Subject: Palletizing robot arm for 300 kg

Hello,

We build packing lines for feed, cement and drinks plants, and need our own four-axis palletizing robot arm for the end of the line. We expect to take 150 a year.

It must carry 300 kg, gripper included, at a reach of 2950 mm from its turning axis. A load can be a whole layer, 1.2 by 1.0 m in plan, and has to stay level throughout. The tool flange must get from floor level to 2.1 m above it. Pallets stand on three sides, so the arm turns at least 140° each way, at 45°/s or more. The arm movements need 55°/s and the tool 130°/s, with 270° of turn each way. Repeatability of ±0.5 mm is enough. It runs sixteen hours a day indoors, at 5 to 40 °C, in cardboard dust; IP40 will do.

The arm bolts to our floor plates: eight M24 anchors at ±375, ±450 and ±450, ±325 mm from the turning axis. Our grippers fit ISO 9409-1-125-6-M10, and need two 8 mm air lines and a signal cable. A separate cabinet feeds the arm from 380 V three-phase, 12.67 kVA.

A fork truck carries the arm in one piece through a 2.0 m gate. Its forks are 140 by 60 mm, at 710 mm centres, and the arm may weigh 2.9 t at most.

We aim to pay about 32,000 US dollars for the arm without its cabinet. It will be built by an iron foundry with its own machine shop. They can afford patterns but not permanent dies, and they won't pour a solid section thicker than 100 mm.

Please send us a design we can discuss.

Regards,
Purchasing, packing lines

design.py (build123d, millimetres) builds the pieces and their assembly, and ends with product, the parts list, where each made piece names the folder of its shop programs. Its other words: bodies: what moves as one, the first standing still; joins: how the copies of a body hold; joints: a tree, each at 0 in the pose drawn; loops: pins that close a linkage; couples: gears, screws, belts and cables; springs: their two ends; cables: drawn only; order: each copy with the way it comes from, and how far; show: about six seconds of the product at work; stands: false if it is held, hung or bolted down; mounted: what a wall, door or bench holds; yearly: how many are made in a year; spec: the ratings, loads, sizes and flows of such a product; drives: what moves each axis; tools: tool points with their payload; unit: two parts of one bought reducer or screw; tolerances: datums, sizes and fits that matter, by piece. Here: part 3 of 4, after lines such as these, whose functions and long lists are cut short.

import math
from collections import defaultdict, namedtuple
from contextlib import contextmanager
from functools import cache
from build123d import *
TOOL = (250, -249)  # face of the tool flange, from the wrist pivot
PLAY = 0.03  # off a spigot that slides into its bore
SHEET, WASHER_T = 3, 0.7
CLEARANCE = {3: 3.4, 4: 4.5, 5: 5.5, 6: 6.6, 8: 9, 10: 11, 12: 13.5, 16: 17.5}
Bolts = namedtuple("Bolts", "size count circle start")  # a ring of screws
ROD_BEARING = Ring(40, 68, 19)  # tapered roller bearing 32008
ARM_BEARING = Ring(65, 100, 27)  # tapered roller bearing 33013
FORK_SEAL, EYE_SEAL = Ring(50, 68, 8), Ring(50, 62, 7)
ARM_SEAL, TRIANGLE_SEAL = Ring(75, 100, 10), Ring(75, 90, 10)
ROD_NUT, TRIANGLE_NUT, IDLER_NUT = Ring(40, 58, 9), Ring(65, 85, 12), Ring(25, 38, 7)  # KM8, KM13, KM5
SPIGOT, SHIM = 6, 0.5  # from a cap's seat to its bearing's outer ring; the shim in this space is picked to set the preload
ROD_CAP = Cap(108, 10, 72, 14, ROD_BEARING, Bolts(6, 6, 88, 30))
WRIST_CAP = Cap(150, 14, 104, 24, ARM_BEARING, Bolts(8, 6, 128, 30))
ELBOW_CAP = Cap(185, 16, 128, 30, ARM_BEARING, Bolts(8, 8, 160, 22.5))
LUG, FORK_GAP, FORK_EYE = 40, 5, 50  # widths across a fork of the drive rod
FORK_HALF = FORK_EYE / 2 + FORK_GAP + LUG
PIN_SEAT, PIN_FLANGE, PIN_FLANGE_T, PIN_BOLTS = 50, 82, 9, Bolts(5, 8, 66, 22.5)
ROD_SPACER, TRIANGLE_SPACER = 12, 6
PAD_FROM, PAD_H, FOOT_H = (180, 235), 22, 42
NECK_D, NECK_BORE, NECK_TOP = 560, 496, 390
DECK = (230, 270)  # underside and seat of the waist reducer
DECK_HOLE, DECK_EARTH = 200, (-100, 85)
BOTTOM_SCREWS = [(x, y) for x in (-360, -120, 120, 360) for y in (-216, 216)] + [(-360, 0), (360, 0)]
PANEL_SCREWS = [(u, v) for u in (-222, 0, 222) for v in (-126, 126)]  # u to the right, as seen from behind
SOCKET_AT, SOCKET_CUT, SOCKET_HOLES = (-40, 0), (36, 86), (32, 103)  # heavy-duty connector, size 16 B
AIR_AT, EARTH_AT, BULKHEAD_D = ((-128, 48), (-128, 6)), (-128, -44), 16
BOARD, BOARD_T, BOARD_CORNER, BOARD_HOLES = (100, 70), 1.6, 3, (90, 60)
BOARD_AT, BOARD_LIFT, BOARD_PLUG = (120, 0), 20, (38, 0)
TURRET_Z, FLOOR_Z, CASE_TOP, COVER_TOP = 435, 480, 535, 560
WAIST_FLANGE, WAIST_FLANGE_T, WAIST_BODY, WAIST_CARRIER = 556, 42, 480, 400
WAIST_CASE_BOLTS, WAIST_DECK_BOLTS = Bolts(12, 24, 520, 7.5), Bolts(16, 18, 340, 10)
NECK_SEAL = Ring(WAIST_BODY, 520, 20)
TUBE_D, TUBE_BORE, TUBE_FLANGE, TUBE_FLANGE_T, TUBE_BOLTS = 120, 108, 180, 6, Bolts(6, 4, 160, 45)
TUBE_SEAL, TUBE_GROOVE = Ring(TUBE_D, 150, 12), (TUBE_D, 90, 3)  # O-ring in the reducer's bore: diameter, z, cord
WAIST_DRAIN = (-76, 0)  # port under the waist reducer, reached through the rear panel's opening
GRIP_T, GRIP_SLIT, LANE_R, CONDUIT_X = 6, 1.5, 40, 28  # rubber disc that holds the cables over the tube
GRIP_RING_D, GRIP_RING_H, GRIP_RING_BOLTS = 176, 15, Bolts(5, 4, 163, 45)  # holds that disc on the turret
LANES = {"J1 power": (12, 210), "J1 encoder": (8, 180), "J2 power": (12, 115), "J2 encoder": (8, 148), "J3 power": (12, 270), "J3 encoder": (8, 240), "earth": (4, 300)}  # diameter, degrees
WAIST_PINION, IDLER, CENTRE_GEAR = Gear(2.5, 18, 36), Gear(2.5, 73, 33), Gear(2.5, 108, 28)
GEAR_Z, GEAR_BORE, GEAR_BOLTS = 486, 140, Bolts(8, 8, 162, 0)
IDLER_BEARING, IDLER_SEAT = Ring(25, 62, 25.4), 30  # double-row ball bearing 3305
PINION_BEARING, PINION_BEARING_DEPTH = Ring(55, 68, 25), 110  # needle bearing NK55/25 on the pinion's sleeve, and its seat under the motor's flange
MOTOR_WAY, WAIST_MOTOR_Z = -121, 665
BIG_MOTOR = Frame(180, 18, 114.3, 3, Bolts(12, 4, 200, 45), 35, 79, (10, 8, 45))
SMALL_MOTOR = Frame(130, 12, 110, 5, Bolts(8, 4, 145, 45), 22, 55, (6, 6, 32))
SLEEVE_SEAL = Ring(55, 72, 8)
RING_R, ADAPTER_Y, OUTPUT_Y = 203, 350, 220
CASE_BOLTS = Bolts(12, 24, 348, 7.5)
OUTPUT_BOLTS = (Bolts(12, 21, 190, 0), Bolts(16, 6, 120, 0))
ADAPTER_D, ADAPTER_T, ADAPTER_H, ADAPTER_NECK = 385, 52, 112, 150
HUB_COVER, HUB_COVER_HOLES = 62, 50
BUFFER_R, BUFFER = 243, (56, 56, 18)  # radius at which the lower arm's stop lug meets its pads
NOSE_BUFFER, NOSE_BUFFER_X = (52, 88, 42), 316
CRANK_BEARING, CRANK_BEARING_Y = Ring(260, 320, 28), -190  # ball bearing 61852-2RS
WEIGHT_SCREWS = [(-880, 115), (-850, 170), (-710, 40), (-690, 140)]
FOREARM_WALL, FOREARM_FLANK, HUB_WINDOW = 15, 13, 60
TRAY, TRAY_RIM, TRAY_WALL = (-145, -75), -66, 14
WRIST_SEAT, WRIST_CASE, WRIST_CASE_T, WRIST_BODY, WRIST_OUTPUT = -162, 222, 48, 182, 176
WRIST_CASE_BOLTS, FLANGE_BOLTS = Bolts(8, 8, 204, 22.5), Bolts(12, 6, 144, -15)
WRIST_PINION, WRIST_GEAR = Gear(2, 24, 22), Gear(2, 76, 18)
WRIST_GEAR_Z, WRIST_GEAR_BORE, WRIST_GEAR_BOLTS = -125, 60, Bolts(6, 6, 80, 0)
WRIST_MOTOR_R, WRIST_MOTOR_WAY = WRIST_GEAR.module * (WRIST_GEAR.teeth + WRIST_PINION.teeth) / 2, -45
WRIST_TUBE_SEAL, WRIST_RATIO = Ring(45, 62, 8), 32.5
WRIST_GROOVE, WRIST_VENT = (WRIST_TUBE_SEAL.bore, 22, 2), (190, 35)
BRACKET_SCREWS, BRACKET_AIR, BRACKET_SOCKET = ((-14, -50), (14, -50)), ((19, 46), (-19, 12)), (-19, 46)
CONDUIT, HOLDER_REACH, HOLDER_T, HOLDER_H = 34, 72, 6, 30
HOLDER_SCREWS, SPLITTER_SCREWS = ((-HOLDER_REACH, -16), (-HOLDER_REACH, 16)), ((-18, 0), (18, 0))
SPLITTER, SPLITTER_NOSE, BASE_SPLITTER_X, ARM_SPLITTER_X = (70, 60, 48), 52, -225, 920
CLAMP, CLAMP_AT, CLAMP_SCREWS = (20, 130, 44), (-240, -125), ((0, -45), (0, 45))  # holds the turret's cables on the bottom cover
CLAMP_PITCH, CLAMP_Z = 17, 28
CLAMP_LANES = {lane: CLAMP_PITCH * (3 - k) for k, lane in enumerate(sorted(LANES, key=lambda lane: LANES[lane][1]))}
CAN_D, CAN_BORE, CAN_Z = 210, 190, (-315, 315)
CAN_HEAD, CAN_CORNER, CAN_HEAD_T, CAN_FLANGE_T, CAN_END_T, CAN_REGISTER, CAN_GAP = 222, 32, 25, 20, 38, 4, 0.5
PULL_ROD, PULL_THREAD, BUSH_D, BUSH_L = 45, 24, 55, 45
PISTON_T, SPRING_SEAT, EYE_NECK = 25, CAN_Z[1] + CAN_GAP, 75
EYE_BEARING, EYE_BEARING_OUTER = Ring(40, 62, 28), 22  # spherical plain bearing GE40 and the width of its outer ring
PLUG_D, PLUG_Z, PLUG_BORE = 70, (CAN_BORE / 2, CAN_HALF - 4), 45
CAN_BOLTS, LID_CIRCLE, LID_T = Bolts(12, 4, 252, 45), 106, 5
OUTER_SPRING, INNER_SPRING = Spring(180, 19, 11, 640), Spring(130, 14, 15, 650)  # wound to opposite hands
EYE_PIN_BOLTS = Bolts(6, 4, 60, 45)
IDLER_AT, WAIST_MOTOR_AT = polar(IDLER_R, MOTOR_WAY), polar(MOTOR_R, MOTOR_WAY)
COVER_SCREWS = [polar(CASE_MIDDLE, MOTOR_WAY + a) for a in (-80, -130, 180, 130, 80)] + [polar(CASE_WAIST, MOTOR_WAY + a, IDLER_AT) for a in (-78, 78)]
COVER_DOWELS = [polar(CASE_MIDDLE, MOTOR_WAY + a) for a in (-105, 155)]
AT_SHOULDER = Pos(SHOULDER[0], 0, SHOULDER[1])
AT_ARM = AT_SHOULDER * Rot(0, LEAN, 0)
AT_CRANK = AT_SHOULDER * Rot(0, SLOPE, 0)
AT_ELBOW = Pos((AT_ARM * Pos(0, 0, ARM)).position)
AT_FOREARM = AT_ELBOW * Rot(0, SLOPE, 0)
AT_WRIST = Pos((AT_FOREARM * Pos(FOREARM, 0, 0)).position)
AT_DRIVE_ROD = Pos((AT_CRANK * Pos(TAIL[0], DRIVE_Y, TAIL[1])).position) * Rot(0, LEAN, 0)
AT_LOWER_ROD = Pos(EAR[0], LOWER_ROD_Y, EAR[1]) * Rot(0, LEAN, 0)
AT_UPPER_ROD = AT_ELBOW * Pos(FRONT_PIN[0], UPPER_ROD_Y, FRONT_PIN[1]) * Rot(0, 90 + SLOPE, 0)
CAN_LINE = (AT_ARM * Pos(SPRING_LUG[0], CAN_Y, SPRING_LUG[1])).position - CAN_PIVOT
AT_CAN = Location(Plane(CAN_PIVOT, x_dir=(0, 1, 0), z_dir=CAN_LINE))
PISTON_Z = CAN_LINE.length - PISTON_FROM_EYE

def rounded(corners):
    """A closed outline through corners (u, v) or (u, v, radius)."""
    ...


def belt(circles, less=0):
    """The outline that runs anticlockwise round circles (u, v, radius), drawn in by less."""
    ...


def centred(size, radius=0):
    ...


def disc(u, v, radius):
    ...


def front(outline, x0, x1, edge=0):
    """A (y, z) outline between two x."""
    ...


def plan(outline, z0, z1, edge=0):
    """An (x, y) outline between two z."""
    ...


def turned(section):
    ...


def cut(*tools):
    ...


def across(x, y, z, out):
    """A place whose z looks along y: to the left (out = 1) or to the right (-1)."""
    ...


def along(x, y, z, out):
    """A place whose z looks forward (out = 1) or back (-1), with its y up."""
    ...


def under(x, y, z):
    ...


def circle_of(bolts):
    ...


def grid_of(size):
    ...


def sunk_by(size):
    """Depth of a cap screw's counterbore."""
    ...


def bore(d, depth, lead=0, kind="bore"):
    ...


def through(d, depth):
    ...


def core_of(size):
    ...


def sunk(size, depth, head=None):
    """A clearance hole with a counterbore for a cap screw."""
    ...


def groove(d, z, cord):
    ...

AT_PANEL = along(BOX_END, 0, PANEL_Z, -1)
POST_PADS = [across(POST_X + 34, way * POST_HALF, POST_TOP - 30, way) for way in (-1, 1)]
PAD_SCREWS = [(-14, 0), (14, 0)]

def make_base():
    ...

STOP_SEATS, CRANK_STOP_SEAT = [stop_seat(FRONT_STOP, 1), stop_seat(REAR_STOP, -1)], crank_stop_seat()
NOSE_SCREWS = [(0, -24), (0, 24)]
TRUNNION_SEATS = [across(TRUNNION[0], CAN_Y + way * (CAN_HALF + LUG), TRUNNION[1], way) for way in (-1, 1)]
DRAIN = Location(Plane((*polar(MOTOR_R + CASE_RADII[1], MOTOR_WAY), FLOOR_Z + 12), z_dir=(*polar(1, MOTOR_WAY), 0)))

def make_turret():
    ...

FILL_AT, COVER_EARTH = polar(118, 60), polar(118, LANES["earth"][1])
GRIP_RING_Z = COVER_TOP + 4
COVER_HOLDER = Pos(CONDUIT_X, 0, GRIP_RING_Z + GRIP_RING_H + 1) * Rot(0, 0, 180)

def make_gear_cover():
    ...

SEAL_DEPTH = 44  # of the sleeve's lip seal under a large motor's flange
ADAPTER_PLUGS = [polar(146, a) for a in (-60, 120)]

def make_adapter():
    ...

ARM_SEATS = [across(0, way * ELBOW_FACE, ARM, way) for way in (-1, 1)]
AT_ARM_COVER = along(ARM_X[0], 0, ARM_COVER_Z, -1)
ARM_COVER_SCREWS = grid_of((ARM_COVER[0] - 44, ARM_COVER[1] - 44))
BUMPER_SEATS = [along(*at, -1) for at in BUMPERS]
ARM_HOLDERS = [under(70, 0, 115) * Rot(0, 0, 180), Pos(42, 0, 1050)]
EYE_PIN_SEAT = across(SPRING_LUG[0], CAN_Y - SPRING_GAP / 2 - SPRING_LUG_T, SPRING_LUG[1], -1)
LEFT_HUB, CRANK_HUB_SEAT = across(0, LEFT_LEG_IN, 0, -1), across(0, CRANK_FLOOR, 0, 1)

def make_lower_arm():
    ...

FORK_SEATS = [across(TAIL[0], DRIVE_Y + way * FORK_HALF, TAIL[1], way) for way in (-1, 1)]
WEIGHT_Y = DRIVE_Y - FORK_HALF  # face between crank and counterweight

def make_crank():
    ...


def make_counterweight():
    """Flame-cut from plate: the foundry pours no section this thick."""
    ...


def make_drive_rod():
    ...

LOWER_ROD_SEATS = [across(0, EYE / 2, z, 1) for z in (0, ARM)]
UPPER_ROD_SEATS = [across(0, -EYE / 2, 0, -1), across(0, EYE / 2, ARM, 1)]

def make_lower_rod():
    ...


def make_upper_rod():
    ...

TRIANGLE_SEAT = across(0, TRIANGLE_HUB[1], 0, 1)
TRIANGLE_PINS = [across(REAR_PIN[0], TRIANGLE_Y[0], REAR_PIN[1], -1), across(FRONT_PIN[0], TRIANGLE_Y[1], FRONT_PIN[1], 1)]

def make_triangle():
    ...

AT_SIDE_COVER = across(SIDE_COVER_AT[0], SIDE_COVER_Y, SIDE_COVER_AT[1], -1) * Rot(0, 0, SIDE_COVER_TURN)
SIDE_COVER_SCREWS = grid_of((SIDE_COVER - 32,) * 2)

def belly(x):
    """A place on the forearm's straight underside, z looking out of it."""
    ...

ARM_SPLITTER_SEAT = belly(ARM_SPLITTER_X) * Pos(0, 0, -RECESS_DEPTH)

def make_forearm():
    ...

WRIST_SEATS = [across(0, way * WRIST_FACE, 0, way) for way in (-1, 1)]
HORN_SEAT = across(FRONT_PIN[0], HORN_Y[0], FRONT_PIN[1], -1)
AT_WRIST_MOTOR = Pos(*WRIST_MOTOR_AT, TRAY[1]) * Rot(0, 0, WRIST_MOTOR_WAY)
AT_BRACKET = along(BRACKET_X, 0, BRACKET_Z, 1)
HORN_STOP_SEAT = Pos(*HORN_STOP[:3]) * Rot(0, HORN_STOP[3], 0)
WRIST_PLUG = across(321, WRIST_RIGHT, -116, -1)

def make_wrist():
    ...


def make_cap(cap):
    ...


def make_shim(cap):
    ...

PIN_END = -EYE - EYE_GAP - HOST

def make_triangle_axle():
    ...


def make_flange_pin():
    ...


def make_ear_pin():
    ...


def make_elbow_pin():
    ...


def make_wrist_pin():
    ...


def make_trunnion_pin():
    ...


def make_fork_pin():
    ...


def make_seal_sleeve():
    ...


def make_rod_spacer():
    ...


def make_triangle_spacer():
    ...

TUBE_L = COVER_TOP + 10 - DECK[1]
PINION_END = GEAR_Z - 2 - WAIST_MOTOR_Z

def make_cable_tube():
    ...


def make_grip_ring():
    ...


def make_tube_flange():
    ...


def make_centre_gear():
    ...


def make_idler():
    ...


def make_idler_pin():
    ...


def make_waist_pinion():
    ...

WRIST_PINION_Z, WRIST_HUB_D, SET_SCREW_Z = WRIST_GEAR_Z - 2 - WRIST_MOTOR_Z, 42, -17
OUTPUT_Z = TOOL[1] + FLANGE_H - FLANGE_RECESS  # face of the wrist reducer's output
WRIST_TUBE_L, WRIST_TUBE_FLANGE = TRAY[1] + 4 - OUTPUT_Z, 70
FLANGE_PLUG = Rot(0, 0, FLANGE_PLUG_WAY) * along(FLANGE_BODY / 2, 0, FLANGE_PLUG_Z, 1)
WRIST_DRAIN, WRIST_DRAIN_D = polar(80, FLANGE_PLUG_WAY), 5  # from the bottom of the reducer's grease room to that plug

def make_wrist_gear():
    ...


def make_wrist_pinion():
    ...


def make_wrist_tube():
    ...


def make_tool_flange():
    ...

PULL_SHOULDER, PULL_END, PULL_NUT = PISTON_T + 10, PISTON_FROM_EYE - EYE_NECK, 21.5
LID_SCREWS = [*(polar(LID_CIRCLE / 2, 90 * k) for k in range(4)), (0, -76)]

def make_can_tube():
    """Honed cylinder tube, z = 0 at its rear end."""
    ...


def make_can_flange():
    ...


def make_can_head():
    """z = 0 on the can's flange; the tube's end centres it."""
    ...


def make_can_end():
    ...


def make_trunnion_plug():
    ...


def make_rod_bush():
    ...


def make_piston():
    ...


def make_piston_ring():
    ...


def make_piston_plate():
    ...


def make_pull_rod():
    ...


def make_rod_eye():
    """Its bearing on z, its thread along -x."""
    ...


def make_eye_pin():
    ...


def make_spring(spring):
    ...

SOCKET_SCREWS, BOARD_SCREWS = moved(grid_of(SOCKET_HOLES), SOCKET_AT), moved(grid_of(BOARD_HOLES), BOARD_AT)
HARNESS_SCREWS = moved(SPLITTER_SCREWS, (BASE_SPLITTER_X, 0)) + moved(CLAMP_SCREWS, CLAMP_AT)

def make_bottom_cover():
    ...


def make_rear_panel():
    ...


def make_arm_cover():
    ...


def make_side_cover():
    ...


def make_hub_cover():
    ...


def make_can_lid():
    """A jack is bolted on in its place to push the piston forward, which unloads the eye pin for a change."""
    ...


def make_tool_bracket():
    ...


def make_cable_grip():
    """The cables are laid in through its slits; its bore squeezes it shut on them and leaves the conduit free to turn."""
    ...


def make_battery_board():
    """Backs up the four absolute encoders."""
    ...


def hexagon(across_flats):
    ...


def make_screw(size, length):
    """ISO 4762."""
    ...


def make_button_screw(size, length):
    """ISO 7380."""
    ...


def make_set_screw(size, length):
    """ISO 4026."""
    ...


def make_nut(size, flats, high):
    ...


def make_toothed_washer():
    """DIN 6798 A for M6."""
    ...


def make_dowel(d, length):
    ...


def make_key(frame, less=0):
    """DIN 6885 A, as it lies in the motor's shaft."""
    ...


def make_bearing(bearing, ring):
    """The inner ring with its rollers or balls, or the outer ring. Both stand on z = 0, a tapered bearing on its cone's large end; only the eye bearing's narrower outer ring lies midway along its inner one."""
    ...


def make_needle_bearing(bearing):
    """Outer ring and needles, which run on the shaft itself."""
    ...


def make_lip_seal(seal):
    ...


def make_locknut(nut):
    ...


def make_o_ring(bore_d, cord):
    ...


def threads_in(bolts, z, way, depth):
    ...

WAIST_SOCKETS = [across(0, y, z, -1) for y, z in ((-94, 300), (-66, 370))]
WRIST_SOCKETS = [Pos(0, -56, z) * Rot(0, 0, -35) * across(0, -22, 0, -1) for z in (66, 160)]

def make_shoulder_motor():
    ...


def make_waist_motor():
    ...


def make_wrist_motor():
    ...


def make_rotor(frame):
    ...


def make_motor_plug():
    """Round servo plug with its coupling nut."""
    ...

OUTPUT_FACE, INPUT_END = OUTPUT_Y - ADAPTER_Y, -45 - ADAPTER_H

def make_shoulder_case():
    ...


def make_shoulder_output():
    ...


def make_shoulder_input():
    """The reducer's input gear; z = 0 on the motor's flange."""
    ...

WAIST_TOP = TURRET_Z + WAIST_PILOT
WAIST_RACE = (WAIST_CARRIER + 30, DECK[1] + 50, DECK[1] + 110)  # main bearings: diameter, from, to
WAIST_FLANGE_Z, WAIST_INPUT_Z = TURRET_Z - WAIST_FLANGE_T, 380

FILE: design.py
@cache
def make_waist_case():
    body = WAIST_BODY - PLAY
    with BuildPart() as case:
        add(turned([(WAIST_CARRIER + 0.2, DECK[1] + 20), (body, DECK[1] + 20, 2), (body, WAIST_FLANGE_Z), (WAIST_FLANGE, WAIST_FLANGE_Z, 1), (WAIST_FLANGE, TURRET_Z, 1), (body, TURRET_Z), (body, WAIST_TOP, 1),
                    (370, WAIST_TOP), (370, WAIST_TOP - 10), (WAIST_CARRIER + 0.2, WAIST_TOP - 10)]))
        cut(plan(disc(0, 0, WAIST_RACE[0] / 2 + 0.1), WAIST_RACE[1] - 0.1, WAIST_RACE[2] + 0.1))
        groove(body, TURRET_Z + 9, 4)
        with Locations(under(0, 0, WAIST_FLANGE_Z)), Locations(circle_of(WAIST_CASE_BOLTS)):
            sunk(WAIST_CASE_BOLTS.size, WAIST_FLANGE_T + 1)
    return case.part


@cache
def make_waist_carrier():
    with BuildPart() as carrier:
        add(turned([(TUBE_D + 0.1, DECK[1], 1), (WAIST_CARRIER - PLAY, DECK[1], 1), (WAIST_CARRIER - PLAY, WAIST_TOP - 10.1), (180.2, WAIST_TOP - 10.1), (180.2, 420.1), (200.2, 420.1), (200.2, 379.9), (TUBE_D + 0.1, 379.9)]))
        add(plan(disc(0, 0, WAIST_RACE[0] / 2) - disc(0, 0, WAIST_CARRIER / 2 - 5), *WAIST_RACE[1:]))
        threads_in(WAIST_DECK_BOLTS, DECK[1], -1, 36)
        threads_in(TUBE_BOLTS, DECK[1], -1, 16)
        with Locations(under(*WAIST_DRAIN, DECK[1])):
            bore(10, 12)
            through(core_of(10), WAIST_INPUT_Z - DECK[1])
        with Locations((*WAIST_DRAIN, WAIST_INPUT_Z)):
            bore(36, 4)  # the grease's way down through the gearing
    return carrier.part


@cache
def make_waist_input():
    with BuildPart() as shaft:
        add(turned([(128, WAIST_INPUT_Z), (200, WAIST_INPUT_Z), (200, 420), (180, 420), (180, GEAR_Z), (GEAR_BORE - PLAY, GEAR_Z), (GEAR_BORE - PLAY, GEAR_Z + 10, 1), (128, GEAR_Z + 10)]))
        threads_in(GEAR_BOLTS, GEAR_Z, 1, 20)
    return shaft.part


# ---- Wrist reducer, at its height under the wrist pivot
WRIST_CASE_Z = WRIST_SEAT - WRIST_CASE_T


@cache
def make_wrist_case():
    body = WRIST_BODY - PLAY
    with BuildPart() as case:
        add(turned([(WRIST_OUTPUT + 0.2, WRIST_CASE_Z), (WRIST_CASE, WRIST_CASE_Z, 1), (WRIST_CASE, WRIST_SEAT, 1), (body, WRIST_SEAT), (body, -135, 1), (160.2, -135), (160.2, -190), (WRIST_OUTPUT + 0.2, -190)]))
        groove(body, -150, 3)
        with Locations(under(0, 0, WRIST_CASE_Z)), Locations(circle_of(WRIST_CASE_BOLTS)):
            sunk(WRIST_CASE_BOLTS.size, WRIST_CASE_T + 1)
    return case.part


@cache
def make_wrist_output():
    with BuildPart() as output:
        add(turned([(45.1, OUTPUT_Z, 1), (WRIST_OUTPUT - PLAY, OUTPUT_Z, 0.5), (WRIST_OUTPUT - PLAY, -190.1), (160, -190.1), (160, -138), (70.2, -138), (70.2, -164.9), (84.2, -164.9), (84.2, -180.1), (45.1, -180.1)]))
        threads_in(FLANGE_BOLTS, OUTPUT_Z, -1, 22)
        with Locations(under(*WRIST_DRAIN, OUTPUT_Z)):
            through(WRIST_DRAIN_D, WRIST_GEAR_Z - OUTPUT_Z)  # the grease's way down through the gearing
    return output.part


@cache
def make_wrist_input():
    with BuildPart() as shaft:
        add(turned([(50, -180), (84, -180), (84, -165), (70, -165), (70, -137), (96, -137), (96, WRIST_GEAR_Z), (WRIST_GEAR_BORE - PLAY, WRIST_GEAR_Z), (WRIST_GEAR_BORE - PLAY, WRIST_GEAR_Z + 6, 0.5), (50, WRIST_GEAR_Z + 6)]))
        threads_in(WRIST_GEAR_BOLTS, WRIST_GEAR_Z, 1, 13)
    return shaft.part


# ---- Buffers and fittings
def buffer(size, screws, thread):
    with BuildPart() as pad:
        add(plan(centred(size[:2], 6), 0, size[2]))
        fillet(pad.faces().sort_by(Axis.Z)[-1].edges(), 3)
        with Locations((0, 0, size[2])), Locations(screws):
            sunk(thread, size[2] + 1, head=size[2] - thread - 2)
    return pad.part


@cache
def make_stop_pad():
    return buffer(BUFFER, PAD_SCREWS, 6)


@cache
def make_nose_buffer():
    return buffer(NOSE_BUFFER, NOSE_SCREWS, 10)


@cache
def make_bumper():
    return turned([(0, -14), (8, -14, 0.6), (8, 0), (54, 0), (50, 36, 4), (12, 36), (12, 28), (0, 28)])


@cache
def make_base_socket():
    """Bulkhead housing of size 16 B with its inserts and locking lever."""
    with BuildPart() as socket:
        add(plan(centred((45, 114), 4), 0, 4))
        add(plan(centred((43, 93), 5), 4, 30))
        add(plan(centred((34, 82), 2), -22, 0))
        cut(plan(centred((35, 84), 2), 16, 31))
        add(front(rounded([(-40, 8), (-34, 8), (-34, 34), (34, 34), (34, 8), (40, 8), (40, 40, 4), (-40, 40, 4)]), 21, 48))
        with Locations((0, 0, 4)), Locations(grid_of(SOCKET_HOLES)):
            bore(CLEARANCE[4], 5)
    return socket.part


@cache
def make_bulkhead(tube):
    """Push-in air fitting or round signal socket, M16, with its lock nut; z = 0 on the panel's face."""
    with BuildPart() as fitting:
        add(turned([(tube, -24), (BULKHEAD_D, -24, 1), (BULKHEAD_D, 0), (18, 0), (18, 20, 1), (tube, 20)]))
        add(plan(hexagon(22), 0, 7) - plan(disc(0, 0, tube / 2), -1, 8))
    return fitting.part


@cache
def make_holder():
    """Holds the conduit on z, over the edge of an opening."""
    with BuildPart() as holder:
        add(plan(belt([(0, 0, 25), (-HOLDER_REACH, 16, 9), (-HOLDER_REACH, -16, 9)]), 0, HOLDER_T))
        add(plan(disc(0, 0, 24), 0, HOLDER_H, 2))
        with Locations((0, 0, HOLDER_H)):
            bore(CONDUIT + 1, HOLDER_H + 1)
        with Locations((0, 0, HOLDER_T)), Locations(HOLDER_SCREWS):
            through(CLEARANCE[6], HOLDER_T + 1)
    return holder.part


@cache
def make_splitter():
    """Gathers five lines into the conduit, which leaves along +x."""
    with BuildPart() as splitter:
        add(plan(centred(SPLITTER[:2], 5), 0, SPLITTER[2]))
        add(front(disc(0, SPLITTER[2] / 2, CONDUIT / 2 + 4), 0, SPLITTER_NOSE))
        with Locations(under(0, 0, 0)), Locations(SPLITTER_SCREWS):
            bore(5, 14)
    return splitter.part


@cache
def make_cable_clamp():
    with BuildPart() as clamp:
        add(plan(centred(CLAMP[:2], 3), 0, CLAMP[2]))
        for lane, y in CLAMP_LANES.items():
            with Locations(along(CLAMP[0] / 2, y, CLAMP_Z, 1)):
                through(LANES[lane][0] + 0.2, CLAMP[0] + 1)
        with Locations(under(0, 0, 0)), Locations(CLAMP_SCREWS):
            bore(5, 14)
    return clamp.part


@cache
def make_standoff():
    return plan(hexagon(5.5), 0, BOARD_LIFT) - plan(disc(0, 0, 1.5), -1, BOARD_LIFT + 1)


# ======== Assembly: each copy is entered with its body and place, in the order in which it goes in

places, bodies, joins, pieces = defaultdict(list), defaultdict(list, base=[]), [], {}
open_groups, way_out = [order := []], [0]
OVER_THE_FRONT_WALL, UP_AND_BACK = [600, 0, -480], [-400, 0, 1000]


def new(piece, body, at):
    places[piece].append(at)
    bodies[body].append(name := f"{piece}-{len(places[piece])}")
    return name


def way_of(at, sign=1):
    return [round(sign * v, 5) for v in at.z_axis.direction]


def point(at, *local):
    return [round(v, 3) for v in (at * Pos(*local) if local else at).position]


def put(copies, way, travel):
    further, *moves = way_out
    move = {"path": [[round(v * (travel + further), 2) for v in way], *moves]} if moves else {"from": way, "travel": travel}
    open_groups[-1].append({"put": copies, **move})
    return copies


@contextmanager
def round_the_corner(further, move):
    """What goes in here starts further out along its own axis, and gets there by this move, backward."""
    way_out[:] = further, move
    yield
    way_out[:] = [0]


def start(copy):
    open_groups[-1].append({"put": [copy]})
    return copy


def fit(piece, body, at, travel, pressed=None, sign=1):
    """One copy that comes in along its own z."""
    (name,) = put([new(piece, body, at)], way_of(at, sign), travel)
    if pressed:
        joins.append([name, pressed, "press"])
    return name


@contextmanager
def group(name, way=None, travel=0, **path):
    open_groups.append([])
    yield
    steps = open_groups.pop()
    open_groups[-1] += [{"group": name, "steps": steps}, {"put": ["@" + name], **(path or {"from": way, "travel": travel})}]


def screws(size, length, body, at, pattern, seat=0, kind="Screw"):
    spots = circle_of(pattern) if isinstance(pattern, Bolts) else [Pos(*p) for p in pattern]
    put([new(f"{kind} M{size}x{length}, thread lock", body, at * spot * Pos(0, 0, seat)) for spot in spots], way_of(at), length + 2)


def sunk_screws(bolts, length, body, at):
    screws(bolts.size, length, body, at, bolts, -sunk_by(bolts.size))


def bearing(kind, at, inner, outer, travel, sign=1):
    """inner, outer: (body, the copy that the ring is pressed on or in, or None if it slides on)."""
    rings = put([new(f"{kind} {ring} ring", body, at) for ring, (body, _) in (("inner", inner), ("outer", outer))], way_of(at, sign), travel)
    joins.extend([ring, seat, "press"] for ring, (_, seat) in zip(rings, (inner, outer)) if seat)
    return rings


def close_with(piece, cap, body, at):
    fit("Rod shim" if cap is ROD_CAP else "Arm shim", body, at * Pos(0, 0, -SPIGOT), 20)
    name = fit(piece, body, at, 30)
    sunk_screws(cap.bolts, 16 if cap is ROD_CAP else 20, body, at * Pos(0, 0, cap.flange))
    return name


def fork_side(at, cap, piece, pin, lug):
    """Lip seal, bearing and cap in one lug of a fork. pin, lug: (body, copy)."""
    small = cap is ROD_CAP
    seal, deep = FORK_SEAL if small else ARM_SEAL, SPIGOT + cap.bearing.width
    fit("Fork seal" if small else "Arm seal", lug[0], at * Pos(0, 0, -deep - 2 - seal.width), 50, lug[1])
    bearing("Rod bearing" if small else "Arm bearing", at * Pos(0, 0, -deep), pin, lug, 40)
    return close_with(piece, cap, lug[0], at)


def rod_fork(seats, rod, fork):
    middle = seats[0] * Pos(0, 0, -FORK_HALF)
    pin = fit("Fork pin", rod[0], middle, 140, rod[1])
    for at in seats:
        fit("Seal sleeve", rod[0], at * Pos(0, 0, -LUG - FORK_GAP), 50)
        fork_side(at, ROD_CAP, "Rod cap", (rod[0], pin), fork)


def bearing_pair(at, cap, piece, pin, eye):
    """Lip seal, two tapered roller bearings with their spacer, locknut and cap, on an overhung pin."""
    size, seal, spacer, kind = ("Rod", EYE_SEAL, ROD_SPACER, "Rod bearing") if cap is ROD_CAP else ("Triangle", TRIANGLE_SEAL, TRIANGLE_SPACER, "Arm bearing")
    first = SPIGOT + cap.bearing.width
    second = first + spacer + cap.bearing.width
    fit(f"{size} seal", eye[0], at * Pos(0, 0, -second - 1 - seal.width), 100, eye[1])
    bearing(kind, at * Pos(0, 0, -second), pin, eye, 85)
    fit(f"{size} spacer", eye[0], at * Pos(0, 0, -first - spacer), 55)
    bearing(kind, at * under(0, 0, -SPIGOT), pin, eye, 50, sign=-1)
    fit(f"{size} locknut", pin[0], at * Pos(0, 0, -SPIGOT), 20)
    close_with(piece, cap, eye[0], at)


def rod_eye(host_seat, host_body, eye_seat, rod):
    """A levelling rod's end: the flange pin goes through its seat into the eye."""
    pin = fit("Flange pin", host_body, host_seat * under(0, 0, PIN_END), 140, sign=-1)
    sunk_screws(PIN_BOLTS, 12, host_body, host_seat * Pos(0, 0, PIN_FLANGE_T))
    bearing_pair(eye_seat, ROD_CAP, "Rod cap", (host_body, pin), rod)


def stop_pad(body, at):
    name = fit("Stop pad", body, at, 25)
    screws(6, 20, body, at, PAD_SCREWS, 8)
    return name


def large_motor(kind, axis, at, turn, gear, screw):
    """Motor, key and input gear go in as one."""
    shaft, body = at * Rot(0, 0, turn), f"{axis} rotor"
    with group(f"{axis} motor", way_of(at), 200):
        open_groups[-1].append({"put": [new(f"{kind} motor", "turret", at), new(f"{kind} rotor", body, shaft)]})
        put([key := new("Large key", body, shaft)], way_of(shaft * Rot(0, 90, 0)), 10)
        joins.append([key, f"{kind} rotor-{len(places[kind + ' rotor'])}", "press"])
        fit(gear, body, shaft, 80, sign=-1)
        screws(10, screw, body, shaft * under(0, 0, (PINION_END if kind == "Waist" else INPUT_END) + 12), [(0, 0)])
    for spot in circle_of(BIG_MOTOR.bolts):
        with round_the_corner(0, [round(v, 1) for v in (at * spot).position - at.position]):
            screws(12, 35, "turret", at * spot, [(0, 0)], BIG_MOTOR.flange)

def holder(body, at):
    fit("Conduit holder", body, at, 10)
    screws(6, 16, body, at, HOLDER_SCREWS, HOLDER_T)


def bulkhead(piece, body, at):
    fit(piece, body, at, 30)
    fit("Bulkhead nut", body, at * under(0, 0, -SHEET), 25)


UP, DOWN, HERE = [0, 0, 1], [0, 0, -1], Location()

# ---- Base and waist
start(new("Base", "base", HERE))
fit("Neck seal", "base", under(0, 0, NECK_TOP), 25, "Base-1", sign=-1)
for seat in POST_PADS:
    stop_pad("base", seat)
with group("waist", UP, 180):
    start(new("Turret", "turret", HERE))
    for at in COVER_DOWELS:
        fit("Dowel", "turret", Pos(*at, CASE_TOP - 14), 20, "Turret-1")
    fit("Idler pin", "turret", seat := Pos(*IDLER_AT, GEAR_Z) * Rot(0, 0, MOTOR_WAY), 90, "Turret-1")
    with group("idler", UP, 60):
        start(new("Idler gear", "J1 idler", seat))
        bearing("Idler bearing", seat, ("turret", "Idler pin-1"), ("J1 idler", "Idler gear-1"), 30, sign=-1)
    fit("Idler locknut", "turret", seat * Pos(0, 0, IDLER_BEARING.width), 20)
    with group("waist reducer", DOWN, 70):
        open_groups[-1].append({"put": [new("Waist reducer case", "turret", HERE), new("Waist reducer carrier", "base", HERE), new("Waist reducer input", "J1 input", Rot(0, 0, MOTOR_WAY))]})
        open_groups[-1].append({"put": [new("Waist ring", "turret", Pos(0, 0, TURRET_Z + 9))], "from": UP, "travel": 20})
    sunk_screws(WAIST_CASE_BOLTS, 50, "turret", under(0, 0, WAIST_FLANGE_Z))
    fit("Nose buffer", "turret", seat := under(NOSE_BUFFER_X, 0, TURRET_Z), 20)
    screws(10, 30, "turret", seat, NOSE_SCREWS, 12)
screws(16, 70, "base", under(0, 0, DECK[0]), WAIST_DECK_BOLTS, -2)
with group("cable tube", DOWN, 330):
    start(new("Cable tube", "base", Pos(0, 0, DECK[1])))
    joins.append([fit("Tube flange", "base", under(0, 0, DECK[1]), 20), "Cable tube-1", "weld"])
    fit("Tube ring", "base", Pos(0, 0, DECK[1] + TUBE_GROOVE[1]), TUBE_L - TUBE_GROOVE[1] + 5)
screws(6, 16, "base", under(0, 0, DECK[1] - TUBE_FLANGE_T), TUBE_BOLTS)
fit("Centre gear", "J1 input", seat := Pos(0, 0, GEAR_Z) * Rot(0, 0, MOTOR_WAY), 100)
sunk_screws(GEAR_BOLTS, 30, "J1 input", seat * Pos(0, 0, CENTRE_GEAR.width))
AT_WAIST_MOTOR = Pos(*WAIST_MOTOR_AT, WAIST_MOTOR_Z)
with group("gear cover", UP, 45):  # on flange sealant; all grease plugs go in with thread sealant
    start(new("Gear cover", "turret", HERE))
    fit("Pinion bearing", "turret", AT_WAIST_MOTOR * Pos(0, 0, -PINION_BEARING_DEPTH), 120, "Gear cover-1")  # packed with the gear case's grease
screws(8, 30, "turret", Pos(0, 0, COVER_TOP), COVER_SCREWS, -sunk_by(8))
fit("Tube seal", "turret", under(0, 0, GRIP_RING_Z), 25, "Gear cover-1", sign=-1)
fit("Grip ring", "turret", Pos(0, 0, GRIP_RING_Z), 15)
sunk_screws(GRIP_RING_BOLTS, 16, "turret", Pos(0, 0, GRIP_RING_Z + GRIP_RING_H))
fit("Cable grip", "turret", Pos(0, 0, GRIP_RING_Z + GRIP_RING_H - GRIP_T - 1.5), 12, "Grip ring-1")
fit("Sleeve seal", "turret", AT_WAIST_MOTOR * under(0, 0, SLEEVE_SEAL.width - SEAL_DEPTH), 50, "Gear cover-1", sign=-1)
fit("Grease plug", "turret", Pos(*FILL_AT, COVER_TOP), 15)
fit("Grease plug", "turret", DRAIN * Pos(0, 0, -1), 15)
holder("turret", COVER_HOLDER)
for body, seat in (("turret", Pos(*COVER_EARTH, COVER_TOP)), ("base", under(*DECK_EARTH, DECK[0]))):
    fit("Toothed washer", body, seat, 5)
    fit("Short earth screw", body, seat * Pos(0, 0, WASHER_T), 12)
fit("Grease plug", "base", under(*WAIST_DRAIN, DECK[1]), 20)

# ---- Shoulder
with group("lower arm", way_of(AT_ARM), 560):
    start(new("Lower arm", "lower arm", AT_ARM))
    open_groups[-1].append({"put": [new("Crank", "crank", AT_CRANK)], "path": [[0, 94, 0], [round(-420 * v, 2) for v in way_of(AT_ARM)]]})
    bearing("Crank bearing", AT_SHOULDER * across(0, CRANK_BEARING_Y, 0, -1), ("crank", "Crank-1"), ("lower arm", "Lower arm-1"), 40)
AT_SHOULDER_MOTOR = {}
for axis, way, body, link, hub, length, turn in (("J2", 1, "lower arm", AT_ARM, LEFT_HUB, 70, -135), ("J3", -1, "crank", AT_CRANK, CRANK_HUB_SEAT, 50, -45)):
    seat = across(0, way * ADAPTER_Y, 0, way)
    flange = AT_SHOULDER * seat * Rot(0, 0, turn)
    put([new("Shoulder reducer case", "turret", flange), new("Shoulder reducer output", body, link * seat)], way_of(flange), 145)
    with round_the_corner(45 if way > 0 else 225, OVER_THE_FRONT_WALL):
        for bolts in OUTPUT_BOLTS:
            sunk_screws(bolts, length, body, link * hub)
        fit("Hub cover", body, link * hub, 10)
        screws(4, 10, body, link * hub, grid_of((HUB_COVER_HOLES,) * 2), SHEET, "Button screw")
    fit("Shoulder ring", "turret", flange * Pos(0, 0, 8), 15)
    adapter = fit("Motor adapter", "turret", flange, 25)
    screws(12, 100, "turret", flange, CASE_BOLTS, ADAPTER_T - 14)
    put([new("Grease plug", "turret", flange * Pos(*at, ADAPTER_T - 3)) for at in ADAPTER_PLUGS], way_of(flange), 15)
    AT_SHOULDER_MOTOR[axis] = motor = flange * Pos(0, 0, ADAPTER_H)
    fit("Sleeve seal", "turret", motor * under(0, 0, SLEEVE_SEAL.width - SEAL_DEPTH), 50, adapter, sign=-1)
    large_motor("Shoulder", axis, motor, 0, "Shoulder reducer input", 90)
for seat in (*STOP_SEATS, CRANK_STOP_SEAT):
    stop_pad("turret", seat)
with round_the_corner(70, OVER_THE_FRONT_WALL):
    holder("lower arm", AT_ARM * ARM_HOLDERS[0])
holder("lower arm", AT_ARM * ARM_HOLDERS[1])

# ---- Forearm and drive rod
put([new("Forearm", "forearm", AT_FOREARM)], UP, 260)
AT_ARM_SPLITTER = AT_FOREARM * belly(ARM_SPLITTER_X) * under(0, 0, -FOREARM_WALL) * Rot(0, 0, 180)
put([new("Harness splitter", "forearm", AT_ARM_SPLITTER)], way_of(AT_ARM_SPLITTER * Rot(0, -90, 0)), 450)
screws(5, 20, "forearm", AT_FOREARM * ARM_SPLITTER_SEAT, SPLITTER_SCREWS, 0, "Button screw")
for seat, piece in zip(ARM_SEATS, ("Elbow cap", "Triangle axle")):
    pin = fit("Elbow pin", "forearm", AT_ARM * seat, 145, "Forearm-1")
    fork_side(AT_ARM * seat, ELBOW_CAP, piece, ("forearm", pin), ("lower arm", "Lower arm-1"))
put([new("Drive rod", "drive rod", AT_DRIVE_ROD)], way_of(AT_DRIVE_ROD * Rot(0, -90, 0)), 130)
with round_the_corner(10, UP_AND_BACK):
    rod_fork([AT_CRANK * seat for seat in FORK_SEATS], ("drive rod", "Drive rod-1"), ("crank", "Crank-1"))
rod_fork([AT_FOREARM * seat for seat in FORK_SEATS], ("drive rod", "Drive rod-1"), ("forearm", "Forearm-1"))
fit("Counterweight", "crank", AT_CRANK * across(0, WEIGHT_Y, 0, -1), 30)
with round_the_corner(20, UP_AND_BACK):
    screws(16, 50, "crank", AT_CRANK * across(0, WEIGHT_Y + LUG - 1, 0, 1), [(x, -z) for x, z in WEIGHT_SCREWS], -sunk_by(16))

# ---- Wrist, built on a bench
AT_TOOL_AXIS, AT_J4_MOTOR = AT_WRIST * Pos(TOOL[0], 0, 0), AT_WRIST * AT_WRIST_MOTOR * Pos(0, 0, 2)
with group("wrist", [1, 0, 0], 170):
    start(new("Wrist housing", "wrist", AT_WRIST))
    with group("wrist reducer", DOWN, 70):
        seat = AT_TOOL_AXIS * Rot(0, 0, WRIST_MOTOR_WAY)
        open_groups[-1].append({"put": [new("Wrist reducer case", "wrist", AT_TOOL_AXIS), new("Wrist reducer output", "flange", AT_TOOL_AXIS), new("Wrist reducer input", "J4 input", seat)]})
        fit("Wrist ring", "wrist", AT_TOOL_AXIS * Pos(0, 0, -150), 25)
        fit("Wrist gear", "J4 input", seat * Pos(0, 0, WRIST_GEAR_Z), 15)
        sunk_screws(WRIST_GEAR_BOLTS, 20, "J4 input", seat * Pos(0, 0, WRIST_GEAR_Z + WRIST_GEAR.width))
    sunk_screws(WRIST_CASE_BOLTS, 55, "wrist", AT_TOOL_AXIS * under(0, 0, WRIST_CASE_Z))
    fit("Wrist tube seal", "wrist", AT_TOOL_AXIS * under(0, 0, TRAY[1] - 2), 15, "Wrist housing-1", sign=-1)
    with group("wrist tube", DOWN, 150):
        start(new("Wrist tube", "flange", seat := AT_TOOL_AXIS * Pos(0, 0, OUTPUT_Z)))
        fit("Wrist tube ring", "flange", seat * Pos(0, 0, WRIST_GROOVE[1]), WRIST_TUBE_L - WRIST_GROOVE[1] + 5)
    fit("Tool flange", "flange", seat := AT_TOOL_AXIS * Pos(0, 0, TOOL[1]), 15, sign=-1)  # on flange sealant, its grease way under the reducer's
    sunk_screws(FLANGE_BOLTS, 40, "flange", seat * under(0, 0, 0))
    fit("Flange plug", "flange", seat * FLANGE_PLUG * Pos(0, 0, -1), 12)
    with group("J4 motor", UP, 60):
        seat = AT_J4_MOTOR * Rot(0, 0, 180 / WRIST_PINION.teeth)
        open_groups[-1].append({"put": [new("Wrist motor", "wrist", AT_J4_MOTOR), new("Wrist rotor", "J4 rotor", seat)]})
        put([new("Small key", "J4 rotor", seat)], way_of(seat * Rot(0, 90, 0)), 10)
        joins.append(["Small key-1", "Wrist rotor-1", "press"])
        fit("Wrist pinion", "J4 rotor", seat, 55, sign=-1)
        fit("Set screw", "J4 rotor", seat * along(SMALL_MOTOR.shaft / 2 + 2.5 + 6, 0, SET_SCREW_Z, 1), 10)  # with thread lock
    screws(8, 25, "wrist", AT_J4_MOTOR, SMALL_MOTOR.bolts, SMALL_MOTOR.flange)  # on flange sealant
    WRIST_PLUGS = [AT_J4_MOTOR * at for at in WRIST_SOCKETS]
    for seat in WRIST_PLUGS:
        fit("Motor plug", "wrist", seat, 15)
    fit("Grease plug", "wrist", AT_WRIST * WRIST_PLUG * Pos(0, 0, -2), 15)
    fit("Grease plug", "wrist", AT_WRIST * Pos(*WRIST_VENT, TRAY[1] - 1), 15)
    stop_pad("wrist", AT_WRIST * HORN_STOP_SEAT)
    fit("Tool bracket", "wrist", seat := AT_WRIST * AT_BRACKET, 10)
    screws(5, 10, "wrist", seat, BRACKET_SCREWS, SHEET, "Button screw")
    for at in BRACKET_AIR:
        bulkhead("Air fitting", "wrist", seat * Pos(*at, SHEET))
    bulkhead("Tool socket", "wrist", seat * Pos(*BRACKET_SOCKET, SHEET))
for seat in WRIST_SEATS:
    pin = fit("Wrist pin", "forearm", AT_WRIST * seat, 125, "Forearm-1")
    fork_side(AT_WRIST * seat, WRIST_CAP, "Wrist cap", ("forearm", pin), ("wrist", "Wrist housing-1"))

# ---- Levelling linkage
put([new("Triangle", "triangle", AT_ELBOW)], [0, 1, 0], 100)
bearing_pair(AT_ELBOW * TRIANGLE_SEAT, WRIST_CAP, "Wrist cap", ("lower arm", "Triangle axle-1"), ("triangle", "Triangle-1"))
fit("Ear pin", "turret", seat := AT_LOWER_ROD * LOWER_ROD_SEATS[0], 60, "Turret-1")
put([new("Lower levelling rod", "lower rod", AT_LOWER_ROD)], [0, 1, 0], 90)
bearing_pair(seat, ROD_CAP, "Rod cap", ("turret", "Ear pin-1"), ("lower rod", "Lower levelling rod-1"))
rod_eye(AT_ELBOW * TRIANGLE_PINS[0], "triangle", AT_LOWER_ROD * LOWER_ROD_SEATS[1], ("lower rod", "Lower levelling rod-1"))
put([new("Upper levelling rod", "upper rod", AT_UPPER_ROD)], UP, 130)
for host, body, seat in zip((AT_ELBOW * TRIANGLE_PINS[1], AT_WRIST * HORN_SEAT), ("triangle", "wrist"), UPPER_ROD_SEATS):
    rod_eye(host, body, AT_UPPER_ROD * seat, ("upper rod", "Upper levelling rod-1"))

# ---- Balancer, closed under a press
AT_PISTON = AT_CAN * Pos(0, 0, PISTON_Z)
AT_ROD_EYE = AT_CAN * Location(Plane((0, 0, CAN_LINE.length), x_dir=(0, 0, 1), z_dir=(-1, 0, 0)))
with group("balancer", way_of(AT_CAN, -1), 900):
    start(new("Can tube", "can", AT_CAN * Pos(0, 0, CAN_Z[0])))
    joins.append([fit("Can flange", "can", AT_CAN * Pos(0, 0, CAN_Z[1] - CAN_REGISTER - CAN_FLANGE_T), 30), "Can tube-1", "weld"])  # fillet welds all round
    joins.append([fit("Can end", "can", seat := AT_CAN * Pos(0, 0, CAN_Z[0]), 10, sign=-1), "Can tube-1", "weld"])
    for way in (-1, 1):
        joins.append([fit("Trunnion plug", "can", AT_CAN * along(way * PLUG_Z[0], 0, 0, way), 30), "Can tube-1", "weld"])
    with group("piston", way_of(AT_CAN), 680):
        start(new("Pull rod", "piston", AT_PISTON))
        fit("Piston", "piston", AT_PISTON, 70, sign=-1)
        fit("Piston ring", "piston", AT_PISTON * Pos(0, 0, 0.1), 20, sign=-1)
        fit("Piston plate", "piston", AT_PISTON * under(0, 0, 0), 35)
        fit("Piston nut", "piston", AT_PISTON * under(0, 0, -SHEET), 30)  # nut and rod eye go on with thread lock
    for piece in ("Outer spring", "Inner spring"):
        fit(piece, "can", AT_PISTON * Pos(0, 0, PISTON_T), 700)
    fit("Can head", "can", head := AT_CAN * Pos(0, 0, CAN_Z[1] - CAN_REGISTER), 160)
    screws(12, 45, "can", head, CAN_BOLTS, CAN_HEAD_T)
    fit("Rod bush", "can", head * Pos(0, 0, CAN_HEAD_T), 160, "Can head-1")
    put([new("Rod eye", "piston", AT_ROD_EYE)], way_of(AT_CAN), 40)
    bearing("Eye bearing", AT_ROD_EYE * Pos(0, 0, -EYE_BEARING.width / 2), ("lower arm", None), ("piston", "Rod eye-1"), 40)
    fit("Can lid", "can", seat := seat * under(0, 0, -CAN_END_T), 10)
    screws(5, 12, "can", seat, LID_SCREWS, LID_T, "Button screw")
with round_the_corner(10, [-900, 0, 0]):
    for seat, plug in zip(TRUNNION_SEATS, ("Trunnion plug-1", "Trunnion plug-2")):
        pin = fit("Trunnion pin", "can", seat, 66, plug)
        fork_side(seat, ROD_CAP, "Rod cap", ("can", pin), ("turret", "Turret-1"))
with round_the_corner(1, UP_AND_BACK):
    fit("Eye pin", "lower arm", AT_ARM * EYE_PIN_SEAT, 102)
with round_the_corner(10, UP_AND_BACK):
    sunk_screws(EYE_PIN_BOLTS, 16, "lower arm", AT_ARM * EYE_PIN_SEAT * Pos(0, 0, 10))

# ---- Waist motor
large_motor("Waist", "J1", AT_WAIST_MOTOR, MOTOR_WAY + 180 / WAIST_PINION.teeth, "Waist pinion", 110)
WAIST_PLUGS = [AT_WAIST_MOTOR * at for at in WAIST_SOCKETS]
for seat in WAIST_PLUGS:
    fit("Waist plug", "turret", seat, 15)

# ---- Covers and the rear panel, after the harness is pulled in; the base stands on trestles until its bottom cover is on
for seat in BUMPER_SEATS:
    fit("Bumper", "lower arm", AT_ARM * seat, 16)  # with thread lock
for piece, body, seat, size, spots in (("Arm cover", "lower arm", AT_ARM * AT_ARM_COVER, 5, ARM_COVER_SCREWS), ("Side cover", "forearm", AT_FOREARM * AT_SIDE_COVER, 4, SIDE_COVER_SCREWS)):
    fit(piece, body, seat, 10)
    screws(size, 10, body, seat, spots, SHEET, "Button screw")
PANEL_FACE, PANEL_BACK = AT_PANEL * Pos(0, 0, SHEET), AT_PANEL * Rot(0, 180, 0)
AT_BOARD = AT_PANEL * Pos(*BOARD_AT, -BOARD_LIFT) * Rot(0, 180, 0)
with group("rear panel", way_of(AT_PANEL), 70):
    start(new("Rear panel", "base", AT_PANEL))
    fit("Base socket", "base", PANEL_FACE * Pos(*SOCKET_AT), 30)
    screws(4, 12, "base", PANEL_FACE, SOCKET_SCREWS, 4)
    put([new("Nut M4", "base", PANEL_BACK * Pos(-u, v)) for u, v in SOCKET_SCREWS], way_of(PANEL_BACK), 10)
    for at in AIR_AT:
        bulkhead("Air fitting", "base", PANEL_FACE * Pos(*at))
    fit("Earth screw", "base", PANEL_BACK * Pos(-EARTH_AT[0], EARTH_AT[1]), 18)
    fit("Toothed washer", "base", PANEL_FACE * Pos(*EARTH_AT), 16)
    fit("Earth nut", "base", PANEL_FACE * Pos(*EARTH_AT, WASHER_T), 16)
    put([new("Standoff", "base", PANEL_BACK * Pos(-u, v)) for u, v in BOARD_SCREWS], way_of(PANEL_BACK), 10)
    screws(3, 8, "base", PANEL_FACE, BOARD_SCREWS, 0, "Button screw")
    fit("Battery board", "base", AT_BOARD, 10)
    screws(3, 8, "base", AT_BOARD, grid_of(BOARD_HOLES), BOARD_T, "Button screw")
screws(5, 10, "base", PANEL_FACE, PANEL_SCREWS, 0, "Button screw")
AT_BASE_SPLITTER, AT_CLAMP, seat = Pos(BASE_SPLITTER_X, 0, PAD_H), Pos(*CLAMP_AT, PAD_H), under(0, 0, PAD_H)
with group("bottom cover", DOWN, 90):
    start(new("Bottom cover", "base", seat))
    fit("Harness splitter", "base", AT_BASE_SPLITTER, 10)
    fit("Cable clamp", "base", AT_CLAMP, 10)
    screws(5, 16, "base", seat, [(x, -y) for x, y in HARNESS_SCREWS], SHEET, "Button screw")
screws(6, 12, "base", seat, BOTTOM_SCREWS, SHEET, "Button screw")


def copies(piece, shape):
    return [at * shape for at in places[piece]]


if __name__ == "__main__":
    assembly = Compound(children=[
        *copies("Base", make_base()),  # Base
        *copies("Turret", make_turret()),  # Turret
        *copies("Gear cover", make_gear_cover()),  # Gear cover
        *copies("Motor adapter", make_adapter()),  # Motor adapter
        *copies("Lower arm", make_lower_arm()),  # Lower arm
        *copies("Crank", make_crank()),  # Crank
        *copies("Counterweight", make_counterweight()),  # Counterweight
        *copies("Drive rod", make_drive_rod()),  # Drive rod
        *copies("Forearm", make_forearm()),  # Forearm
        *copies("Triangle", make_triangle()),  # Triangle
        *copies("Lower levelling rod", make_lower_rod()),  # Lower levelling rod
        *copies("Upper levelling rod", make_upper_rod()),  # Upper levelling rod
        *copies("Wrist housing", make_wrist()),  # Wrist housing
        *copies("Rod cap", make_cap(ROD_CAP)),  # Rod cap
        *copies("Wrist cap", make_cap(WRIST_CAP)),  # Wrist cap
        *copies("Elbow cap", make_cap(ELBOW_CAP)),  # Elbow cap
        *copies("Triangle axle", make_triangle_axle()),  # Triangle axle
        *copies("Flange pin", make_flange_pin()),  # Flange pin
        *copies("Ear pin", make_ear_pin()),  # Ear pin
        *copies("Elbow pin", make_elbow_pin()),  # Elbow pin
        *copies("Wrist pin", make_wrist_pin()),  # Wrist pin
        *copies("Trunnion pin", make_trunnion_pin()),  # Trunnion pin
        *copies("Fork pin", make_fork_pin()),  # Fork pin
        *copies("Eye pin", make_eye_pin()),  # Eye pin
        *copies("Seal sleeve", make_seal_sleeve()),  # Seal sleeve
        *copies("Rod spacer", make_rod_spacer()),  # Rod spacer
        *copies("Triangle spacer", make_triangle_spacer()),  # Triangle spacer
        *copies("Rod shim", make_shim(ROD_CAP)),  # Rod shim
        *copies("Arm shim", make_shim(WRIST_CAP)),  # Arm shim
        *copies("Cable tube", make_cable_tube()),  # Cable tube
        *copies("Grip ring", make_grip_ring()),  # Grip ring
        *copies("Tube flange", make_tube_flange()),  # Tube flange
        *copies("Centre gear", make_centre_gear()),  # Centre gear
        *copies("Idler gear", make_idler()),  # Idler gear
        *copies("Idler pin", make_idler_pin()),  # Idler pin
        *copies("Waist pinion", make_waist_pinion()),  # Waist pinion
        *copies("Wrist gear", make_wrist_gear()),  # Wrist gear
        *copies("Wrist pinion", make_wrist_pinion()),  # Wrist pinion
        *copies("Wrist tube", make_wrist_tube()),  # Wrist tube
        *copies("Tool flange", make_tool_flange()),  # Tool flange
        *copies("Can tube", make_can_tube()),  # Can tube
        *copies("Can flange", make_can_flange()),  # Can flange
        *copies("Can head", make_can_head()),  # Can head
        *copies("Can end", make_can_end()),  # Can end
        *copies("Can lid", make_can_lid()),  # Can lid
        *copies("Trunnion plug", make_trunnion_plug()),  # Trunnion plug
        *copies("Rod bush", make_rod_bush()),  # Rod bush
        *copies("Piston", make_piston()),  # Piston
        *copies("Piston ring", make_piston_ring()),  # Piston ring
        *copies("Piston plate", make_piston_plate()),  # Piston plate
        *copies("Pull rod", make_pull_rod()),  # Pull rod
        *copies("Rod eye", make_rod_eye()),  # Rod eye
        *copies("Outer spring", make_spring(OUTER_SPRING)),  # Outer spring
        *copies("Inner spring", make_spring(INNER_SPRING)),  # Inner spring
        *copies("Bottom cover", make_bottom_cover()),  # Bottom cover
        *copies("Rear panel", make_rear_panel()),  # Rear panel
        *copies("Arm cover", make_arm_cover()),  # Arm cover
        *copies("Side cover", make_side_cover()),  # Side cover
        *copies("Hub cover", make_hub_cover()),  # Hub cover
        *copies("Tool bracket", make_tool_bracket()),  # Tool bracket

        *copies("Cable grip", make_cable_grip()),  # Cable grip
        *copies("Battery board", make_battery_board()),  # Battery board
        *copies("Waist motor", make_waist_motor()),  # Waist motor
        *copies("Waist rotor", make_rotor(BIG_MOTOR)),  # Waist rotor
        *copies("Shoulder motor", make_shoulder_motor()),  # Shoulder motor
        *copies("Shoulder rotor", make_rotor(BIG_MOTOR)),  # Shoulder rotor
        *copies("Wrist motor", make_wrist_motor()),  # Wrist motor
        *copies("Wrist rotor", make_rotor(SMALL_MOTOR)),  # Wrist rotor
        *copies("Large key", make_key(BIG_MOTOR)),  # Large key
        *copies("Small key", make_key(SMALL_MOTOR)),  # Small key
        *copies("Motor plug", make_motor_plug()),  # Motor plug
        *copies("Waist plug", make_motor_plug()),  # Waist plug
        *copies("Conduit holder", make_holder()),  # Conduit holder
        *copies("Harness splitter", make_splitter()),  # Harness splitter
        *copies("Cable clamp", make_cable_clamp()),  # Cable clamp
        *copies("Waist reducer case", make_waist_case()),  # Waist reducer case
        *copies("Waist reducer carrier", make_waist_carrier()),  # Waist reducer carrier
        *copies("Waist reducer input", make_waist_input()),  # Waist reducer input
        *copies("Shoulder reducer case", make_shoulder_case()),  # Shoulder reducer case
        *copies("Shoulder reducer output", make_shoulder_output()),  # Shoulder reducer output
        *copies("Shoulder reducer input", make_shoulder_input()),  # Shoulder reducer input
        *copies("Wrist reducer case", make_wrist_case()),  # Wrist reducer case
        *copies("Wrist reducer output", make_wrist_output()),  # Wrist reducer output
        *copies("Wrist reducer input", make_wrist_input()),  # Wrist reducer input
        *copies("Rod bearing inner ring", make_bearing(ROD_BEARING, "inner")),  # Rod bearing inner ring
        *copies("Rod bearing outer ring", make_bearing(ROD_BEARING, "outer")),  # Rod bearing outer ring
        *copies("Arm bearing inner ring", make_bearing(ARM_BEARING, "inner")),  # Arm bearing inner ring
        *copies("Arm bearing outer ring", make_bearing(ARM_BEARING, "outer")),  # Arm bearing outer ring
        *copies("Crank bearing inner ring", make_bearing(CRANK_BEARING, "inner")),  # Crank bearing inner ring
        *copies("Crank bearing outer ring", make_bearing(CRANK_BEARING, "outer")),  # Crank bearing outer ring
        *copies("Idler bearing inner ring", make_bearing(IDLER_BEARING, "inner")),  # Idler bearing inner ring
        *copies("Idler bearing outer ring", make_bearing(IDLER_BEARING, "outer")),  # Idler bearing outer ring
        *copies("Eye bearing inner ring", make_bearing(EYE_BEARING, "inner")),  # Eye bearing inner ring
        *copies("Eye bearing outer ring", make_bearing(EYE_BEARING, "outer")),  # Eye bearing outer ring
        *copies("Pinion bearing", make_needle_bearing(PINION_BEARING)),  # Pinion bearing
        *copies("Neck seal", make_lip_seal(NECK_SEAL)),  # Neck seal
        *copies("Tube seal", make_lip_seal(TUBE_SEAL)),  # Tube seal
        *copies("Sleeve seal", make_lip_seal(SLEEVE_SEAL)),  # Sleeve seal
        *copies("Fork seal", make_lip_seal(FORK_SEAL)),  # Fork seal
        *copies("Arm seal", make_lip_seal(ARM_SEAL)),  # Arm seal
        *copies("Rod seal", make_lip_seal(EYE_SEAL)),  # Rod seal
        *copies("Triangle seal", make_lip_seal(TRIANGLE_SEAL)),  # Triangle seal
        *copies("Wrist tube seal", make_lip_seal(WRIST_TUBE_SEAL)),  # Wrist tube seal
        *copies("Waist ring", make_o_ring(473.5, 4)),  # Waist ring
        *copies("Shoulder ring", make_o_ring(318.5, 4)),  # Shoulder ring
        *copies("Wrist ring", make_o_ring(177, 3)),  # Wrist ring
        *copies("Tube ring", make_o_ring(115, 3)),  # Tube ring
        *copies("Wrist tube ring", make_o_ring(41.5, 2)),  # Wrist tube ring
        *copies("Rod locknut", make_locknut(ROD_NUT)),  # Rod locknut
        *copies("Triangle locknut", make_locknut(TRIANGLE_NUT)),  # Triangle locknut
        *copies("Idler locknut", make_locknut(IDLER_NUT)),  # Idler locknut
        *copies("Piston nut", make_nut(PULL_THREAD, 36, PULL_NUT)),  # Piston nut
        *copies("Bulkhead nut", make_nut(BULKHEAD_D, 24, 8)),  # Bulkhead nut
        *copies("Nut M4", make_nut(4, 7, 3.2)),  # Nut M4
        *copies("Earth nut", make_nut(6, 10, 5.2)),  # Earth nut
        *copies("Earth screw", make_screw(6, 16)),  # Earth screw
        *copies("Short earth screw", make_screw(6, 10)),  # Short earth screw
        *copies("Toothed washer", make_toothed_washer()),  # Toothed washer
        *copies("Dowel", make_dowel(8, 30)),  # Dowel
        *copies("Grease plug", make_set_screw(10, 10)),  # Grease plug
        *copies("Flange plug", make_set_screw(8, 8)),  # Flange plug
        *copies("Set screw", make_set_screw(6, 6)),  # Set screw
        *copies("Stop pad", make_stop_pad()),  # Stop pad
        *copies("Nose buffer", make_nose_buffer()),  # Nose buffer
        *copies("Bumper", make_bumper()),  # Bumper
        *copies("Base socket", make_base_socket()),  # Base socket
        *copies("Air fitting", make_bulkhead(8)),  # Air fitting
        *copies("Tool socket", make_bulkhead(9)),  # Tool socket
        *copies("Standoff", make_standoff()),  # Standoff
        *copies("Screw M4x12, thread lock", make_screw(4, 12)),  # Screw M4x12, thread lock
        *copies("Screw M5x12, thread lock", make_screw(5, 12)),  # Screw M5x12, thread lock
        *copies("Screw M5x16, thread lock", make_screw(5, 16)),  # Screw M5x16, thread lock
        *copies("Screw M6x16, thread lock", make_screw(6, 16)),  # Screw M6x16, thread lock
        *copies("Screw M6x20, thread lock", make_screw(6, 20)),  # Screw M6x20, thread lock
        *copies("Screw M8x20, thread lock", make_screw(8, 20)),  # Screw M8x20, thread lock
        *copies("Screw M8x25, thread lock", make_screw(8, 25)),  # Screw M8x25, thread lock
        *copies("Screw M8x30, thread lock", make_screw(8, 30)),  # Screw M8x30, thread lock
        *copies("Screw M8x55, thread lock", make_screw(8, 55)),  # Screw M8x55, thread lock
        *copies("Screw M10x30, thread lock", make_screw(10, 30)),  # Screw M10x30, thread lock
        *copies("Screw M10x90, thread lock", make_screw(10, 90)),  # Screw M10x90, thread lock
        *copies("Screw M10x110, thread lock", make_screw(10, 110)),  # Screw M10x110, thread lock
        *copies("Screw M12x35, thread lock", make_screw(12, 35)),  # Screw M12x35, thread lock
        *copies("Screw M12x40, thread lock", make_screw(12, 40)),  # Screw M12x40, thread lock
        *copies("Screw M12x45, thread lock", make_screw(12, 45)),  # Screw M12x45, thread lock
        *copies("Screw M12x50, thread lock", make_screw(12, 50)),  # Screw M12x50, thread lock
        *copies("Screw M12x70, thread lock", make_screw(12, 70)),  # Screw M12x70, thread lock
        *copies("Screw M12x100, thread lock", make_screw(12, 100)),  # Screw M12x100, thread lock
        *copies("Screw M16x50, thread lock", make_screw(16, 50)),  # Screw M16x50, thread lock
        *copies("Screw M16x70, thread lock", make_screw(16, 70)),  # Screw M16x70, thread lock
        *copies("Button screw M3x8, thread lock", make_button_screw(3, 8)),  # Button screw M3x8, thread lock
        *copies("Button screw M4x10, thread lock", make_button_screw(4, 10)),  # Button screw M4x10, thread lock
        *copies("Button screw M5x10, thread lock", make_button_screw(5, 10)),  # Button screw M5x10, thread lock
        *copies("Button screw M5x12, thread lock", make_button_screw(5, 12)),  # Button screw M5x12, thread lock
        *copies("Button screw M5x16, thread lock", make_button_screw(5, 16)),  # Button screw M5x16, thread lock
        *copies("Button screw M5x20, thread lock", make_button_screw(5, 20)),  # Button screw M5x20, thread lock
        *copies("Button screw M6x12, thread lock", make_button_screw(6, 12)),  # Button screw M6x12, thread lock
    ])


RED, BLACK = "#e8141c paint", "#1c1c1e paint"
IRON, MILD, WELDABLE, C45, ALLOY, CASE = "ductile iron", "mild steel S235", "structural steel S355", "steel C45", "alloy steel 42CrMo4", "case-hardening steel 16MnCr5"
BRONZE, POM, NBR, SPRING_STEEL, STRIP = "phosphor bronze", "acetal (POM)", "rubber NBR", "spring steel", "steel DC01"


def made(name, material, finish, **more):
    pieces[name] = {"folder": name.lower().replace(" ", "_"), "material": material, "finish": finish, **more}


def bought(name, what, finish="steel", **more):
    pieces[name] = {"bought": what, "finish": finish, **more}


def thread(d, pitch, z0, z1, male=False, at=(0, 0)):
    return {"male": male, "d": d, "pitch": pitch, "from": [*at, z0], "to": [*at, z1]}
